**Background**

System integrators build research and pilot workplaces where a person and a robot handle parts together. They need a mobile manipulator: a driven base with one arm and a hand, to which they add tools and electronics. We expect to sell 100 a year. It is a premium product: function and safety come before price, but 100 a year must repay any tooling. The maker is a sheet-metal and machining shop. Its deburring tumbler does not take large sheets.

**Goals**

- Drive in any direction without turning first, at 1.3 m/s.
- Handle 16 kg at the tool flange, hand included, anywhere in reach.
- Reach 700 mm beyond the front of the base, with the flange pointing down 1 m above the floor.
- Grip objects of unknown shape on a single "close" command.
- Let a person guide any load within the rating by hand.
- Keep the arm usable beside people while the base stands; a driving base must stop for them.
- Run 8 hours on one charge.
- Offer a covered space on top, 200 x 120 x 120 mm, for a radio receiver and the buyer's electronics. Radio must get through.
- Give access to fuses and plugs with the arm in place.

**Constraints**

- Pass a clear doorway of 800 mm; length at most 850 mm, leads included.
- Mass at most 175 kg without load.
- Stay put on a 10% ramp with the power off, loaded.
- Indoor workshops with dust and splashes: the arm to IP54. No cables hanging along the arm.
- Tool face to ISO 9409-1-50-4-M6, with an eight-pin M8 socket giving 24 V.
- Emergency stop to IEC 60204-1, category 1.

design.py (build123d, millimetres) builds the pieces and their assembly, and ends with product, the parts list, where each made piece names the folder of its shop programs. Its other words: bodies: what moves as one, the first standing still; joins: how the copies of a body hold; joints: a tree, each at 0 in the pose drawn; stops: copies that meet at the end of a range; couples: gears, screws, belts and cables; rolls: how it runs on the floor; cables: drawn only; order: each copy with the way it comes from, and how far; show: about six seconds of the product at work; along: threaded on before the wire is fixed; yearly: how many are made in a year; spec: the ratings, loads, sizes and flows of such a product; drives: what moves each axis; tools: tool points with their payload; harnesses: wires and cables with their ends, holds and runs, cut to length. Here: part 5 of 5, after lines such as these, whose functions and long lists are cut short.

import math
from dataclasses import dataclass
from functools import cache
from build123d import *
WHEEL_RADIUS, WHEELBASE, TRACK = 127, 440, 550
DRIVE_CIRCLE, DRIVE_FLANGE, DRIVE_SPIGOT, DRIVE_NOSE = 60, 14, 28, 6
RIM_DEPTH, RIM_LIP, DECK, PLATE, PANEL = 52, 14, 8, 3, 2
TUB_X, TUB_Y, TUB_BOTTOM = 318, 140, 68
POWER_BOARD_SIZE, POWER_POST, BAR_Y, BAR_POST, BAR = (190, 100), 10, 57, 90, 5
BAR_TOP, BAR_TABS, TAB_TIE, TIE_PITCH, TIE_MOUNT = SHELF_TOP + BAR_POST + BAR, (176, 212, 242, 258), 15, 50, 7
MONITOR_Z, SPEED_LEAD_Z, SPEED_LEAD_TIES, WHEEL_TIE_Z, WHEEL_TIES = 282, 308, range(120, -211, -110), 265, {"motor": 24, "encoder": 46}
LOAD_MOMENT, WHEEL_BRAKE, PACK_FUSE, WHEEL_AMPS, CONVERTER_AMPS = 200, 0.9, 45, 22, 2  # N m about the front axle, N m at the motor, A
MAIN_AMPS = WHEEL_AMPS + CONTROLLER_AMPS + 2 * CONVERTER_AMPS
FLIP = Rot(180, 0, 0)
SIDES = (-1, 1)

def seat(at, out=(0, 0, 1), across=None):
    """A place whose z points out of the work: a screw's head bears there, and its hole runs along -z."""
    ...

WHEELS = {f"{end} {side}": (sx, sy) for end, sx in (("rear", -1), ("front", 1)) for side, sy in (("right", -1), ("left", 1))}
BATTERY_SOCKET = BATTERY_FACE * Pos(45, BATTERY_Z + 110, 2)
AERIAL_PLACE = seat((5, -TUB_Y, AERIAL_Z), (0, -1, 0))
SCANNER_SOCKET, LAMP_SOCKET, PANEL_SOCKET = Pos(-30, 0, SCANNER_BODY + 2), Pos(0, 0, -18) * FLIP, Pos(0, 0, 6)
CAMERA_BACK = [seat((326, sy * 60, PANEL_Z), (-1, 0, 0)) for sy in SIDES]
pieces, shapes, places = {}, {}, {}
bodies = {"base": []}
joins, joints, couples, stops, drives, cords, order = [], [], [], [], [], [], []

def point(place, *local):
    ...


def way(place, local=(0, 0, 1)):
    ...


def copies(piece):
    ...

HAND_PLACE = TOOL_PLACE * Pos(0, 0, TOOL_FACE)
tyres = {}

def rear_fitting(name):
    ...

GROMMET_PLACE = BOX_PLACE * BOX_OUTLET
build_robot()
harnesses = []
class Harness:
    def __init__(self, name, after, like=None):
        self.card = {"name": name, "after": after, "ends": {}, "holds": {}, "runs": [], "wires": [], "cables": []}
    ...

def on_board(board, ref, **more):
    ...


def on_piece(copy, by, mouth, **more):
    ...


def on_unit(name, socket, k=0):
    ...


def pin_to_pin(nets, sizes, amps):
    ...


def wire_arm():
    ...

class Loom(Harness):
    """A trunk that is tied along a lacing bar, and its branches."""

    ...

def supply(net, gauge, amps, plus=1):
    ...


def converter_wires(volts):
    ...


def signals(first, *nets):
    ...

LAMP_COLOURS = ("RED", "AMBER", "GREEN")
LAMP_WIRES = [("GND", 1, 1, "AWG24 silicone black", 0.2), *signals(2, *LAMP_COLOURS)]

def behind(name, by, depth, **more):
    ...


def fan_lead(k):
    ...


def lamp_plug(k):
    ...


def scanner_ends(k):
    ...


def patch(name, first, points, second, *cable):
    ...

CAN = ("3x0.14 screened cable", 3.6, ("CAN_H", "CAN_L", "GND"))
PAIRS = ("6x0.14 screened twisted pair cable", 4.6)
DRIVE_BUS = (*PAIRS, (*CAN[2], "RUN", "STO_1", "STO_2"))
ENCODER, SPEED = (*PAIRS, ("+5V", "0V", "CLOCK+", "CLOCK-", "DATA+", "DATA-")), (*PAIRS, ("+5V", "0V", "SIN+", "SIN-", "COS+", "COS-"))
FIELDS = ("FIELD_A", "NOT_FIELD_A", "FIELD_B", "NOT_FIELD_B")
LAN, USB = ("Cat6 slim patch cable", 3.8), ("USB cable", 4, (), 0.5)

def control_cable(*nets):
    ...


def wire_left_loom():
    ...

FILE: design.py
def wire_right_loom():
    loom, amplifier, relay = Loom("Right loom", -1, 9), "Wheel amplifier", "Safety relay"
    loom.feed("J3", (-50, 1), "rear amplifier", on_unit(amplifier, "power", 0), (-50, -1), supply("REAR_RIGHT", 16, 6, plus=2))
    loom.feed("J5", (50, -1), "front amplifier", on_unit(amplifier, "power", 2), (50, 1), supply("FRONT_RIGHT", 16, 6, plus=2))
    loom.feed("J9", (-50, -1), "converter", on_unit("Converter 12 V", "power"), (-50, 1), converter_wires(12))
    loom.feed("J11", (-100, 1), "relay", on_unit(relay, "power"), (-150, -1), supply("AUX_24", 22, 1.7) + signals(3, *LAMP_COLOURS, "SOUNDER", "DRIVE_LIVE"))
    loom.feed("J12", (-50, 1), "lamp", lamp_plug(1), (-200, -1, (-250, -120, 445), (-285, -180, 440)), LAMP_WIRES, cover="sleeve")
    loom.feed("J14", (100, -1), "fan", fan_lead(0), (200, 1, (335, -98, 402), "fan lead 0"), supply("AUX_24", 22, 0.1))
    loom.feed("J16", (0, 1), "router", on_unit("Router", "power"), (-100, -1), supply("AUX_12", 22, 0.5))
    loom.feed("J17", (50, 1), "computer", on_unit("Computer", "power"), (50, -1), supply("AUX_12", 20, 3.8))
    loom.cable(loom.branch("port", on_unit("Computer", "port"), 50, 1), loom.branch("service port", behind("Service port", "lead", 24), -200, -1, (-268, -30, 440), (-274, 48, 428), (-297, 85, 392)), *USB)
    loom.cable(loom.branch("radio input", on_unit(relay, "radio"), -200, 1), loom.branch("radio stop", behind("Radio stop", "lead", 24), -200, -1, (-275, -35, 434), (-284, 5, 418), (-304, 27, 391)),
               *control_cable("AUX_24", "GND", "RADIO_1", "RADIO_2"))
    lead, socket = scanner_ends(0)
    loom.cable(loom.branch("scanner input", on_unit(relay, "front"), -100, -1), loom.branch("scanner", lead, 200, 1), *control_cable("AUX_24", "GND", "FRONT_1", "FRONT_2", *FIELDS))
    loom.cable(loom.branch("scanner port", on_unit("Router", "front"), 0, -1), loom.branch("scanner data", socket, 150, 1, (215, -165, 435), (240, -215, 415)), *LAN)


def wire_battery():
    def heavy(*colours):
        return [f"10 mm2 silicone {colour}" for colour in colours]

    def soldered(ref):
        return on_board("Power board-1", ref, keyed="marked sleeve and cut length", mm2=10)  # the 5.5 mm cups of an XT90

    harness = Harness("Battery", "Battery-1")  # plugged and tied while the tub is still open
    harness.ends.update(battery=on_piece("Battery-1", "SB50", BATTERY_SOCKET), board={**soldered("J1"), "after": "@equipment plate"})
    ties = [harness.mounted_tie(f"battery lead {k}", 13) for k in range(3)]
    harness.run("battery", (200, 55, 215), (190, 95, 270), (130, 120, 285), ties[0])
    for pair in zip(ties, ties[1:]):
        harness.run(*pair)
    harness.run(ties[-1], (-195, 95, 285), (-250, 45, 295), (-266, 30, 335), (-262, 28, 385), (-200, 14, 420), (-150, -2, 432), (-105, -15, 422), "board")
    harness.wires("battery", "board", [("BATTERY", 1, 2, *heavy("red"), MAIN_AMPS), ("GND", 2, 1, *heavy("black"), MAIN_AMPS)])
    switch = Harness("Main switch", "@rear panel")
    switch.ends.update(board=soldered("J18"), switch=behind("Main switch", "ferrule", 36, pitch=14))
    switch.run("board", (-100, -35, 414), (-160, -32, 420), (-240, -29, 396), "switch")
    switch.wires("board", "switch", pin_to_pin(("BATTERY", "+48V"), heavy("red", "brown"), [MAIN_AMPS] * 2))
    contactor = Harness("Contactor", "@rear panel")
    contactor.ends.update(board=soldered("J2"), contactor={**on_unit("Contactor", "main"), "mm2": 10})
    contactor.run("board", (-55, -5, 402), (-100, 12, 412), (-140, 14, 420), "contactor")
    contactor.wires("board", "contactor", pin_to_pin(("+48V", "DRIVE"), heavy("red", "orange"), [WHEEL_AMPS] * 2))


def wire_wheels():
    """Three leads leave each drive, and are tied apart: motor and brake, the amplifier's encoder, and the speed monitor's."""
    sizes = [f"AWG{gauge} silicone {colour}" for gauge, colours in ((16, "brown yellow blue"), (22, "orange grey")) for colour in colours.split()]
    for k, (corner, (sx, sy)) in enumerate(WHEELS.items()):
        def mirrored(*points):
            return [(sx * x, sy * y, z) for x, y, z in points]

        def lead(name, like, offset, far):
            harness, root = Harness(f"{corner.capitalize()} {name}", "Speed monitor-1", like), (WHEELBASE / 2 + offset, TUB_Y - DRIVE_NOSE, WHEEL_RADIUS)
            harness.ends.update(drive=on_piece(f"Wheel drive-{k + 1}", "lead", seat(*mirrored(root), (0, -sy, 0))), plug=far)
            return harness

        motor = lead("wheel", "Wheel", 0, {**on_unit("Wheel amplifier", "motor", k), "amps": 13, "after": "@equipment plate"})  # Mini-Fit Plus high-current contacts
        motor.run("drive", *mirrored((220, 110, 150), (232, 119, 195)), motor.mounted_tie(f"{corner} motor", 7), cover="braid")
        motor.run(f"{corner} motor", *mirrored((248, 108, 306), (247, 99, 334)), "plug", cover="braid")
        motor.wires("drive", "plug", pin_to_pin(("U", "V", "W", "BRAKE+", "BRAKE-"), sizes, [11] * 3 + [0.4] * 2))

        encoder = lead("encoder", "Wheel encoder", 16, {**on_unit("Wheel amplifier", "encoder", k), "after": "@equipment plate"})
        encoder.run("drive", *mirrored((240, 104, 152), (255, 114, 200)), encoder.mounted_tie(f"{corner} encoder", PAIRS[1]))
        encoder.run(f"{corner} encoder", *mirrored((266, 106, 320), (263, 96, 378), (230, 96, 406)), "plug")
        encoder.cable("drive", "plug", *ENCODER)

        speed = lead("speed", f"{corner.split()[0].capitalize()} speed", -16, on_unit("Speed monitor", corner))
        if sx < 0:
            speed.run("drive", *mirrored((204, 104, 152), (202, 101, 215), (215, 72, 256), (246, 44, 264)), "plug")
        else:
            ties = [speed.mounted_tie(f"{corner} speed {n}", PAIRS[1]) for n in range(len(SPEED_LEAD_TIES))]
            speed.run("drive", *mirrored((203, 104, 152), (196, 114, 220), (172, 126, 292)), ties[0])
            for pair in zip(ties, ties[1:]):
                speed.run(*pair)
            speed.run(ties[-1], *mirrored((-262, 127, 306), (-295, 102, 302)), "plug")
        speed.cable("drive", "plug", *SPEED)

def wire_signals():
    amplifier, relay = "Wheel amplifier", "Safety relay"
    patch("Bus from computer", on_unit("Computer", "can"), [(90, -145, 408), (130, -108, 402)], on_unit(amplifier, "can in", 2), *CAN)
    patch("Front bus", on_unit(amplifier, "can out", 2), [(160, -60, 400), (140, 0, 402), (146, 60, 400)], on_unit(amplifier, "can in", 3), *DRIVE_BUS)
    patch("Rear bus", on_unit(amplifier, "can out", 1), [(-150, 62, 395), (-122, 0, 385), (-140, -62, 395)], on_unit(amplifier, "can in", 0), *DRIVE_BUS)
    patch("Bus to relay", on_unit(amplifier, "can out", 0), [(-160, -125, 398), (-158, -175, 408)], on_unit(relay, "drives"), *DRIVE_BUS)
    patch("Router link", on_unit("Computer", "router"), [(25, -195, 425), (-40, -198, 418)], on_unit("Router", "lan"), *LAN)
    patch("Contactor coils", on_unit(relay, "coil"), [(-190, -135, 405), (-182, -57, 412)], on_unit("Contactor", "coil"), *control_cable("COIL_1", "GND", "COIL_2", "GND", "MIRROR_TEST", "MIRROR"))
    patch("Stop button", on_unit(relay, "button"), [(-262, -185, 418), (-272, -148, 405)], behind("Stop button", "ferrule", 36, pitch=6), *control_cable("TEST_1", "STOP_1", "TEST_2", "STOP_2"))
    patch("Reset button", on_unit(relay, "reset"), [(-262, -145, 406), (-280, -100, 398)], behind("Reset button", "ferrule", 36, pitch=6), *control_cable("RESET_TEST", "RESET"))
    monitor = Harness("Monitor link", "Safety relay-1")
    monitor.ends.update(a=on_unit("Speed monitor", "relay"), b=on_unit(relay, "monitor"))
    monitor.run("a", (-249, -42, 322), (-247, -70, 364), (-243, -125, 385), (-235, -172, 408), "b")
    monitor.cable("a", "b", "4x0.14 screened twisted pair cable", 4, ("AUX_24", "GND", "LINK_A", "LINK_B"), 0.2)
    lead, socket = scanner_ends(1)
    for name, first, before, crossings, onward, second, cable in (
            ("Inertial sensor", on_unit("Computer", "imu"), (135, -135, 428), [(176, -1)], (168, -22, 412), on_unit("Inertial sensor", "usb"), USB),
            ("Camera", on_unit("Computer", "camera"), (190, -135, 422), [(258, -1)], (285, -4, 392), on_piece("Depth camera-1", "lead", CAMERA_BACK[0] * Pos(60, 0, -PANEL)), USB),
            ("Arm network", on_unit("Computer", "arm"), (205, -140, 416), [(242, -1), (242, 1)], (285, 125, 380), on_unit("Arm controller", "lan"), LAN),
            ("Arm stop", on_unit(relay, "arm"), (-222, -135, 412), [(-212, -1), (-212, 1)], (-210, 155, 425), on_unit("Arm controller", "stop"),
             control_cable("ARM_TEST_1", "ARM_STOP_1", "ARM_TEST_2", "ARM_STOP_2", "DRAWN_IN_1", "DRAWN_IN_2", "STABLE_1", "STABLE_2")),
            ("Rear scanner", on_unit(relay, "rear"), (-245, -135, 412), [(-258, -1), (-258, 1)], (-246, 165, 405), lead, control_cable("AUX_24", "GND", "REAR_1", "REAR_2", *FIELDS)),
            ("Rear scanner data", on_unit("Router", "rear"), (-170, -140, 422), [(-242, -1), (-242, 1)], (-232, 185, 425), socket, LAN)):
        harness = Harness(name, "@rear panel")  # these cross under the lacing bars
        harness.ends.update(a=first, b=second)
        ties = [harness.tie(f"tie {side}", f"Lacing bar-{SIDES.index(side) + 1}", (x, side * (BAR_Y + TAB_TIE), BAR_TOP - BAR - 2.5), (0, 1, 0)) for x, side in crossings]
        harness.run("a", before, ties[0])
        if ties[1:]:
            harness.run(*ties, length=2 * (BAR_Y + TAB_TIE) + 2)
        harness.run(ties[-1], onward, "b")
        harness.cable("a", "b", *cable)

    aerial = Harness("Aerial", "Router-1")
    aerial.ends.update(whip=on_piece("Aerial-1", "lead", AERIAL_PLACE * Pos(0, 0, -14) * FLIP), router=on_unit("Router", "aerial"))
    aerial.run("whip", (-15, -104, 232), aerial.mounted_tie("aerial lead", 3))
    aerial.run("aerial lead", (-235, -85, 290), (-276, -80, 335), (-278, -118, 356), (-240, -143, 364), (-160, -143, 375), (-118, -160, 400), "router")
    aerial.cable("whip", "router", "coax RG174", 2.8)

    receiver = Harness("Receiver lead", "Receiver-1")
    receiver.ends.update(a=on_unit("Receiver", "usb"), b=on_piece("Service port-1", "USB-A", rear_fitting("Service port") * PANEL_SOCKET, after="@deck lid"))
    receiver.card["holds"]["grommet"] = {"by": "Grommet-1", "at": point(GROMMET_PLACE), "along": way(GROMMET_PLACE), "after": "@deck box"}
    receiver.run("a", "grommet")
    receiver.run("grommet", (-325, 58, 530), (-390, 48, 495), (-440, 66, 430), (-430, 84, 392), "b")
    receiver.cable("a", "b", "white USB cable", *USB[1:])


wire_arm()
wire_battery()
wire_wheels()
wire_left_loom()
wire_right_loom()
wire_signals()


def depth_of(body):
    """How many joints lie between the base and this body."""
    return next((1 + depth_of(joint["on"]) for joint in joints if joint["moves"] == body), 0)


if __name__ == "__main__":
    assembly = Compound(children=[
        *copies("Tub"),  # Tub
        *copies("Clinch nut M4"),  # Clinch nut M4
        *copies("Clinch nut M5"),  # Clinch nut M5
        *copies("Tub rib"),  # Tub rib
        *copies("Battery guide"),  # Battery guide
        *copies("Tub right side"),  # Tub right side
        *copies("Drive doubler"),  # Drive doubler
        *copies("Tub left side"),  # Tub left side
        *copies("Tray"),  # Tray
        *copies("Lifting lug"),  # Lifting lug
        *copies("Wheel drive"),  # Wheel drive
        *copies("Drive shaft"),  # Drive shaft
        *copies("Cap screw M8x25"),  # Cap screw M8x25
        *copies("Drive key"),  # Drive key
        *copies("Wheel hub"),  # Wheel hub
        *copies("Shaft washer"),  # Shaft washer
        *copies("Button screw M8x20"),  # Button screw M8x20
        *copies("Wheel drum"),  # Wheel drum
        *copies("Outer plate right hand"),  # Outer plate right hand
        *copies("Button screw M5x12"),  # Button screw M5x12
        *copies("Inner plate right hand"),  # Inner plate right hand
        *copies("Roller core"),  # Roller core
        *copies("Roller tyre"),  # Roller tyre
        *copies("Roller bush"),  # Roller bush
        *copies("Roller axle"),  # Roller axle
        *copies("Flanged screw M5x10"),  # Flanged screw M5x10
        *copies("Button screw M6x16"),  # Button screw M6x16
        *copies("Outer plate left hand"),  # Outer plate left hand
        *copies("Inner plate left hand"),  # Inner plate left hand
        *copies("Tie mount"),  # Tie mount
        *copies("Speed monitor"),  # Speed monitor
        *copies("Button screw M4x8"),  # Button screw M4x8
        *copies("Battery rail"),  # Battery rail
        *copies("Button screw M4x12"),  # Button screw M4x12
        *copies("Aerial"),  # Aerial
        *copies("Battery"),  # Battery
        *copies("Button screw M5x8"),  # Button screw M5x8
        *copies("Scanner"),  # Scanner
        *copies("Arm controller"),  # Arm controller
        *copies("Computer"),  # Computer
        *copies("Router"),  # Router
        *copies("Safety relay"),  # Safety relay
        *copies("Equipment plate"),  # Equipment plate
        *copies("Wheel amplifier"),  # Wheel amplifier
        *copies("Button screw M4x6"),  # Button screw M4x6
        *copies("Converter 24 V"),  # Converter 24 V
        *copies("Converter 12 V"),  # Converter 12 V
        *copies("Contactor"),  # Contactor
        *copies("Inertial sensor"),  # Inertial sensor
        *copies("Spacer M3x10"),  # Spacer M3x10
        *copies("Power board"),  # Power board
        *copies("Button screw M3x8"),  # Button screw M3x8
        *copies("Spacer M4x90"),  # Spacer M4x90
        *copies("Lacing bar"),  # Lacing bar
        *copies("Button screw M4x10"),  # Button screw M4x10
        *copies("Camera bracket"),  # Camera bracket
        *copies("Depth camera"),  # Depth camera
        *copies("Front panel"),  # Front panel
        *copies("Fan frame"),  # Fan frame
        *copies("Fan rotor"),  # Fan rotor
        *copies("Fan guard"),  # Fan guard
        *copies("Button screw M4x35"),  # Button screw M4x35
        *copies("Nut M4"),  # Nut M4
        *copies("Panel latch"),  # Panel latch
        *copies("Panel nut M16"),  # Panel nut M16
        *copies("Rear panel"),  # Rear panel
        *copies("Stop button"),  # Stop button
        *copies("Stop mushroom"),  # Stop mushroom
        *copies("Reset button"),  # Reset button
        *copies("Reset cap"),  # Reset cap
        *copies("Main switch"),  # Main switch
        *copies("Switch knob"),  # Switch knob
        *copies("Charge socket"),  # Charge socket
        *copies("Service port"),  # Service port
        *copies("Radio stop"),  # Radio stop
        *copies("Bulkhead"),  # Bulkhead
        *copies("Spacer M5x25"),  # Spacer M5x25
        *copies("Battery door"),  # Battery door
        *copies("Door pull"),  # Door pull
        *copies("Door badge"),  # Door badge
        *copies("Cross beam"),  # Cross beam
        *copies("Countersunk screw M4x10"),  # Countersunk screw M4x10
        *copies("Deck stiffener"),  # Deck stiffener
        *copies("Pedestal tube"),  # Pedestal tube
        *copies("Pedestal base"),  # Pedestal base
        *copies("Pedestal head"),  # Pedestal head
        *copies("Dowel 8x20"),  # Dowel 8x20
        *copies("Deck box"),  # Deck box
        *copies("Box right side"),  # Box right side
        *copies("Clinch nut M3"),  # Clinch nut M3
        *copies("Box left side"),  # Box left side
        *copies("Box hatch"),  # Box hatch
        *copies("Grommet"),  # Grommet
        *copies("Deck"),  # Deck
        *copies("Deck grommet"),  # Deck grommet
        *copies("Deck lid"),  # Deck lid
        *copies("Receiver"),  # Receiver
        *copies("Cap screw M3x12"),  # Cap screw M3x12
        *copies("Lamp base"),  # Lamp base
        *copies("Lamp dome"),  # Lamp dome
        *copies("Panel nut M20"),  # Panel nut M20
        *copies("Button screw M5x16"),  # Button screw M5x16
        *copies("Side rim"),  # Side rim
        *copies("End rim"),  # End rim
        *copies("Name plate"),  # Name plate
        *copies("Eye bolt"),  # Eye bolt
        *copies("Foot"),  # Foot
        *copies("Foot plug"),  # Foot plug
        *copies("Large housing"),  # Large housing
        *copies("Large flexspline"),  # Large flexspline
        *copies("Large wave generator"),  # Large wave generator
        *copies("Large circular spline"),  # Large circular spline
        *copies("Large roller outer ring"),  # Large roller outer ring
        *copies("Large roller inner ring"),  # Large roller inner ring
        *copies("Large seal plate"),  # Large seal plate
        *copies("Large shaft seal"),  # Large shaft seal
        *copies("Large motor shaft"),  # Large motor shaft
        *copies("Cap screw M5x35"),  # Cap screw M5x35
        *copies("Large stator"),  # Large stator
        *copies("Large rotor"),  # Large rotor
        *copies("Large end shield"),  # Large end shield
        *copies("Bearing 6805 inner ring"),  # Bearing 6805 inner ring
        *copies("Bearing 6805 outer ring"),  # Bearing 6805 outer ring
        *copies("Lead sleeve"),  # Lead sleeve
        *copies("Large retainer"),  # Large retainer
        *copies("Cap screw M4x16"),  # Cap screw M4x16
        *copies("Brake solenoid"),  # Brake solenoid
        *copies("Brake pin"),  # Brake pin
        *copies("Large brake hub"),  # Large brake hub
        *copies("Large friction washer"),  # Large friction washer
        *copies("Large brake star"),  # Large brake star
        *copies("Large pressure plate"),  # Large pressure plate
        *copies("Large clutch spring"),  # Large clutch spring
        *copies("Circlip 30"),  # Circlip 30
        *copies("Bearing 6704 outer ring"),  # Bearing 6704 outer ring
        *copies("Bearing 6704 inner ring"),  # Bearing 6704 inner ring
        *copies("Large motor encoder ring"),  # Large motor encoder ring
        *copies("Large output flange"),  # Large output flange
        *copies("Large cable tube"),  # Large cable tube
        *copies("Large slide ring"),  # Large slide ring
        *copies("Wave washer 37"),  # Wave washer 37
        *copies("Spacer M4x70"),  # Spacer M4x70
        *copies("Spacer M3x20"),  # Spacer M3x20
        *copies("Large drive board"),  # Large drive board
        *copies("Large output encoder ring"),  # Large output encoder ring
        *copies("Set screw M2x3"),  # Set screw M2x3
        *copies("Spacer M3x25"),  # Spacer M3x25
        *copies("Large wire bridge"),  # Large wire bridge
        *copies("Wire grip 4.5"),  # Wire grip 4.5
        *copies("Spacer M3x12"),  # Spacer M3x12
        *copies("Countersunk screw M4x12"),  # Countersunk screw M4x12
        *copies("Upper arm tube"),  # Upper arm tube
        *copies("Upper arm flare"),  # Upper arm flare
        *copies("Upper arm end ring"),  # Upper arm end ring
        *copies("Medium housing"),  # Medium housing
        *copies("Medium flexspline"),  # Medium flexspline
        *copies("Medium wave generator"),  # Medium wave generator
        *copies("Medium circular spline"),  # Medium circular spline
        *copies("Medium roller outer ring"),  # Medium roller outer ring
        *copies("Medium roller inner ring"),  # Medium roller inner ring
        *copies("Medium seal plate"),  # Medium seal plate
        *copies("Medium motor shaft"),  # Medium motor shaft
        *copies("Cap screw M4x25"),  # Cap screw M4x25
        *copies("Medium stator"),  # Medium stator
        *copies("Medium rotor"),  # Medium rotor
        *copies("Medium end shield"),  # Medium end shield
        *copies("Medium clutch spring"),  # Medium clutch spring
        *copies("Medium output flange"),  # Medium output flange
        *copies("Medium cable tube"),  # Medium cable tube
        *copies("Medium slide ring"),  # Medium slide ring
        *copies("Cap screw M4x30"),  # Cap screw M4x30
        *copies("Medium drive board"),  # Medium drive board
        *copies("Medium wire bridge"),  # Medium wire bridge
        *copies("Wire grip 2.5"),  # Wire grip 2.5
        *copies("Elbow fitting"),  # Elbow fitting
        *copies("Forearm tube"),  # Forearm tube
        *copies("Forearm flare"),  # Forearm flare
        *copies("Forearm end ring"),  # Forearm end ring
        *copies("Small housing"),  # Small housing
        *copies("Small flexspline"),  # Small flexspline
        *copies("Small wave generator"),  # Small wave generator
        *copies("Small circular spline"),  # Small circular spline
        *copies("Small roller outer ring"),  # Small roller outer ring
        *copies("Small roller inner ring"),  # Small roller inner ring
        *copies("Small seal plate"),  # Small seal plate
        *copies("Small shaft seal"),  # Small shaft seal
        *copies("Small motor shaft"),  # Small motor shaft
        *copies("Cap screw M3x20"),  # Cap screw M3x20
        *copies("Small stator"),  # Small stator
        *copies("Small rotor"),  # Small rotor
        *copies("Small end shield"),  # Small end shield
        *copies("Bearing 6804 inner ring"),  # Bearing 6804 inner ring
        *copies("Bearing 6804 outer ring"),  # Bearing 6804 outer ring
        *copies("Small retainer"),  # Small retainer
        *copies("Small brake hub"),  # Small brake hub
        *copies("Small friction washer"),  # Small friction washer
        *copies("Small brake star"),  # Small brake star
        *copies("Small pressure plate"),  # Small pressure plate
        *copies("Small clutch spring"),  # Small clutch spring
        *copies("Circlip 25"),  # Circlip 25
        *copies("Bearing 6702 outer ring"),  # Bearing 6702 outer ring
        *copies("Bearing 6702 inner ring"),  # Bearing 6702 inner ring
        *copies("Small motor encoder ring"),  # Small motor encoder ring
        *copies("Small output flange"),  # Small output flange
        *copies("Small cable tube"),  # Small cable tube
        *copies("Small slide ring"),  # Small slide ring
        *copies("Wave washer 32"),  # Wave washer 32
        *copies("Cap screw M3x25"),  # Cap screw M3x25
        *copies("Small drive board"),  # Small drive board
        *copies("Small output encoder ring"),  # Small output encoder ring
        *copies("Small wire bridge"),  # Small wire bridge
        *copies("Countersunk screw M3x10"),  # Countersunk screw M3x10
        *copies("Long small housing"),  # Long small housing
        *copies("Tool housing"),  # Tool housing
        *copies("Force sensor"),  # Force sensor
        *copies("Cap screw M4x10"),  # Cap screw M4x10
        *copies("Tool flange"),  # Tool flange
        *copies("Tool socket"),  # Tool socket
        *copies("Spacer M3x6"),  # Spacer M3x6
        *copies("Tool board"),  # Tool board
        *copies("Wire clip"),  # Wire clip
        *copies("Button screw M3x6"),  # Button screw M3x6
        *copies("Large band"),  # Large band
        *copies("Medium band"),  # Medium band
        *copies("Small band"),  # Small band
        *copies("Cap screw M8x35"),  # Cap screw M8x35
        *copies("Large gasket"),  # Large gasket
        *copies("Large cap"),  # Large cap
        *copies("Button screw M3x10"),  # Button screw M3x10
        *copies("Medium gasket"),  # Medium gasket
        *copies("Medium cap"),  # Medium cap
        *copies("Small gasket"),  # Small gasket
        *copies("Small cap"),  # Small cap
        *copies("Wrist fork"),  # Wrist fork
        *copies("Dowel 6x12"),  # Dowel 6x12
        *copies("Limiter M6"),  # Limiter M6
        *copies("Washer M6"),  # Washer M6
        *copies("Cap screw M6x20"),  # Cap screw M6x20
        *copies("Palm"),  # Palm
        *copies("Grip servo"),  # Grip servo
        *copies("Grip shaft"),  # Grip shaft
        *copies("Tendon plate"),  # Tendon plate
        *copies("Dowel 2.5x10"),  # Dowel 2.5x10
        *copies("Sheave spacer"),  # Sheave spacer
        *copies("Sheave inner ring"),  # Sheave inner ring
        *copies("Sheave"),  # Sheave
        *copies("Sheave shim"),  # Sheave shim
        *copies("Tendon spool"),  # Tendon spool
        *copies("Finger sheave"),  # Finger sheave
        *copies("Sheave rod"),  # Sheave rod
        *copies("Dowel 2x16"),  # Dowel 2x16
        *copies("Slider link"),  # Slider link
        *copies("Dowel 3x8"),  # Dowel 3x8
        *copies("Phalanx"),  # Phalanx
        *copies("Dowel 3x18"),  # Dowel 3x18
        *copies("Fingertip"),  # Fingertip
        *copies("Dowel 3x80"),  # Dowel 3x80
        *copies("Palm pad"),  # Palm pad
        *copies("Tapping screw 2.9x13"),  # Tapping screw 2.9x13
        *copies("Threaded insert"),  # Threaded insert
        *copies("Wrist buffer"),  # Wrist buffer
        *copies("Wrist knuckle"),  # Wrist knuckle
        *copies("Limiter M4"),  # Limiter M4
        *copies("Washer M4"),  # Washer M4
        *copies("Cap screw M4x12"),  # Cap screw M4x12
        *copies("Tapping screw 3.9x16"),  # Tapping screw 3.9x16
    ])

product = {
    "name": "Mobile manipulator with mecanum base and six-axis arm",
    "yearly": 100,
    "pieces": pieces,
    "bodies": bodies,
    "joins": joins,
    "joints": sorted(joints, key=lambda joint: depth_of(joint["moves"])),
    "couples": couples,
    "stops": stops,
    "drives": drives,
    # The arm's rating, hand included. Straight ahead the load-moment limit keeps it within 750 of the pedestal.
    "tools": [{"on": "Tool flange-1", "at": point(HAND_PLACE), "payload_kg": 16}],
    "rolls": {"along": [1, 0, 0], "wheels": [[wheel, *names] for wheel, names in tyres.items()]},  # it also drives sideways and turns on the spot
    "cables": cords,
    "harnesses": harnesses,
    "order": order,
    "show": [
        {"move": {"roll": 250, "base": -35, "shoulder": -25, "elbow": -10, "wrist 1": 15, "wrist 2": 60, "wrist 3": 35, "grip": -320}, "seconds": 1.6},
        {"move": {"roll": 400, "base": 0, "shoulder": 8, "elbow": 25, "wrist 1": 12, "wrist 2": 0, "wrist 3": 0}, "seconds": 1.4},
        {"move": {"grip": 260}, "seconds": 1.8},
        {"move": {"roll": 100, "base": 30, "shoulder": -35, "elbow": 10, "wrist 1": 40, "wrist 3": -30}, "seconds": 1.6},
        {"move": {"roll": 0, "base": 0, "shoulder": 0, "elbow": 0, "wrist 1": 0, "wrist 3": 0, "grip": 0, "right fan": 3600, "left fan": 3600}, "seconds": 1.4},
    ],
    "spec": {"grams": 155000, "volts": 48, "run_hours": 8},
}
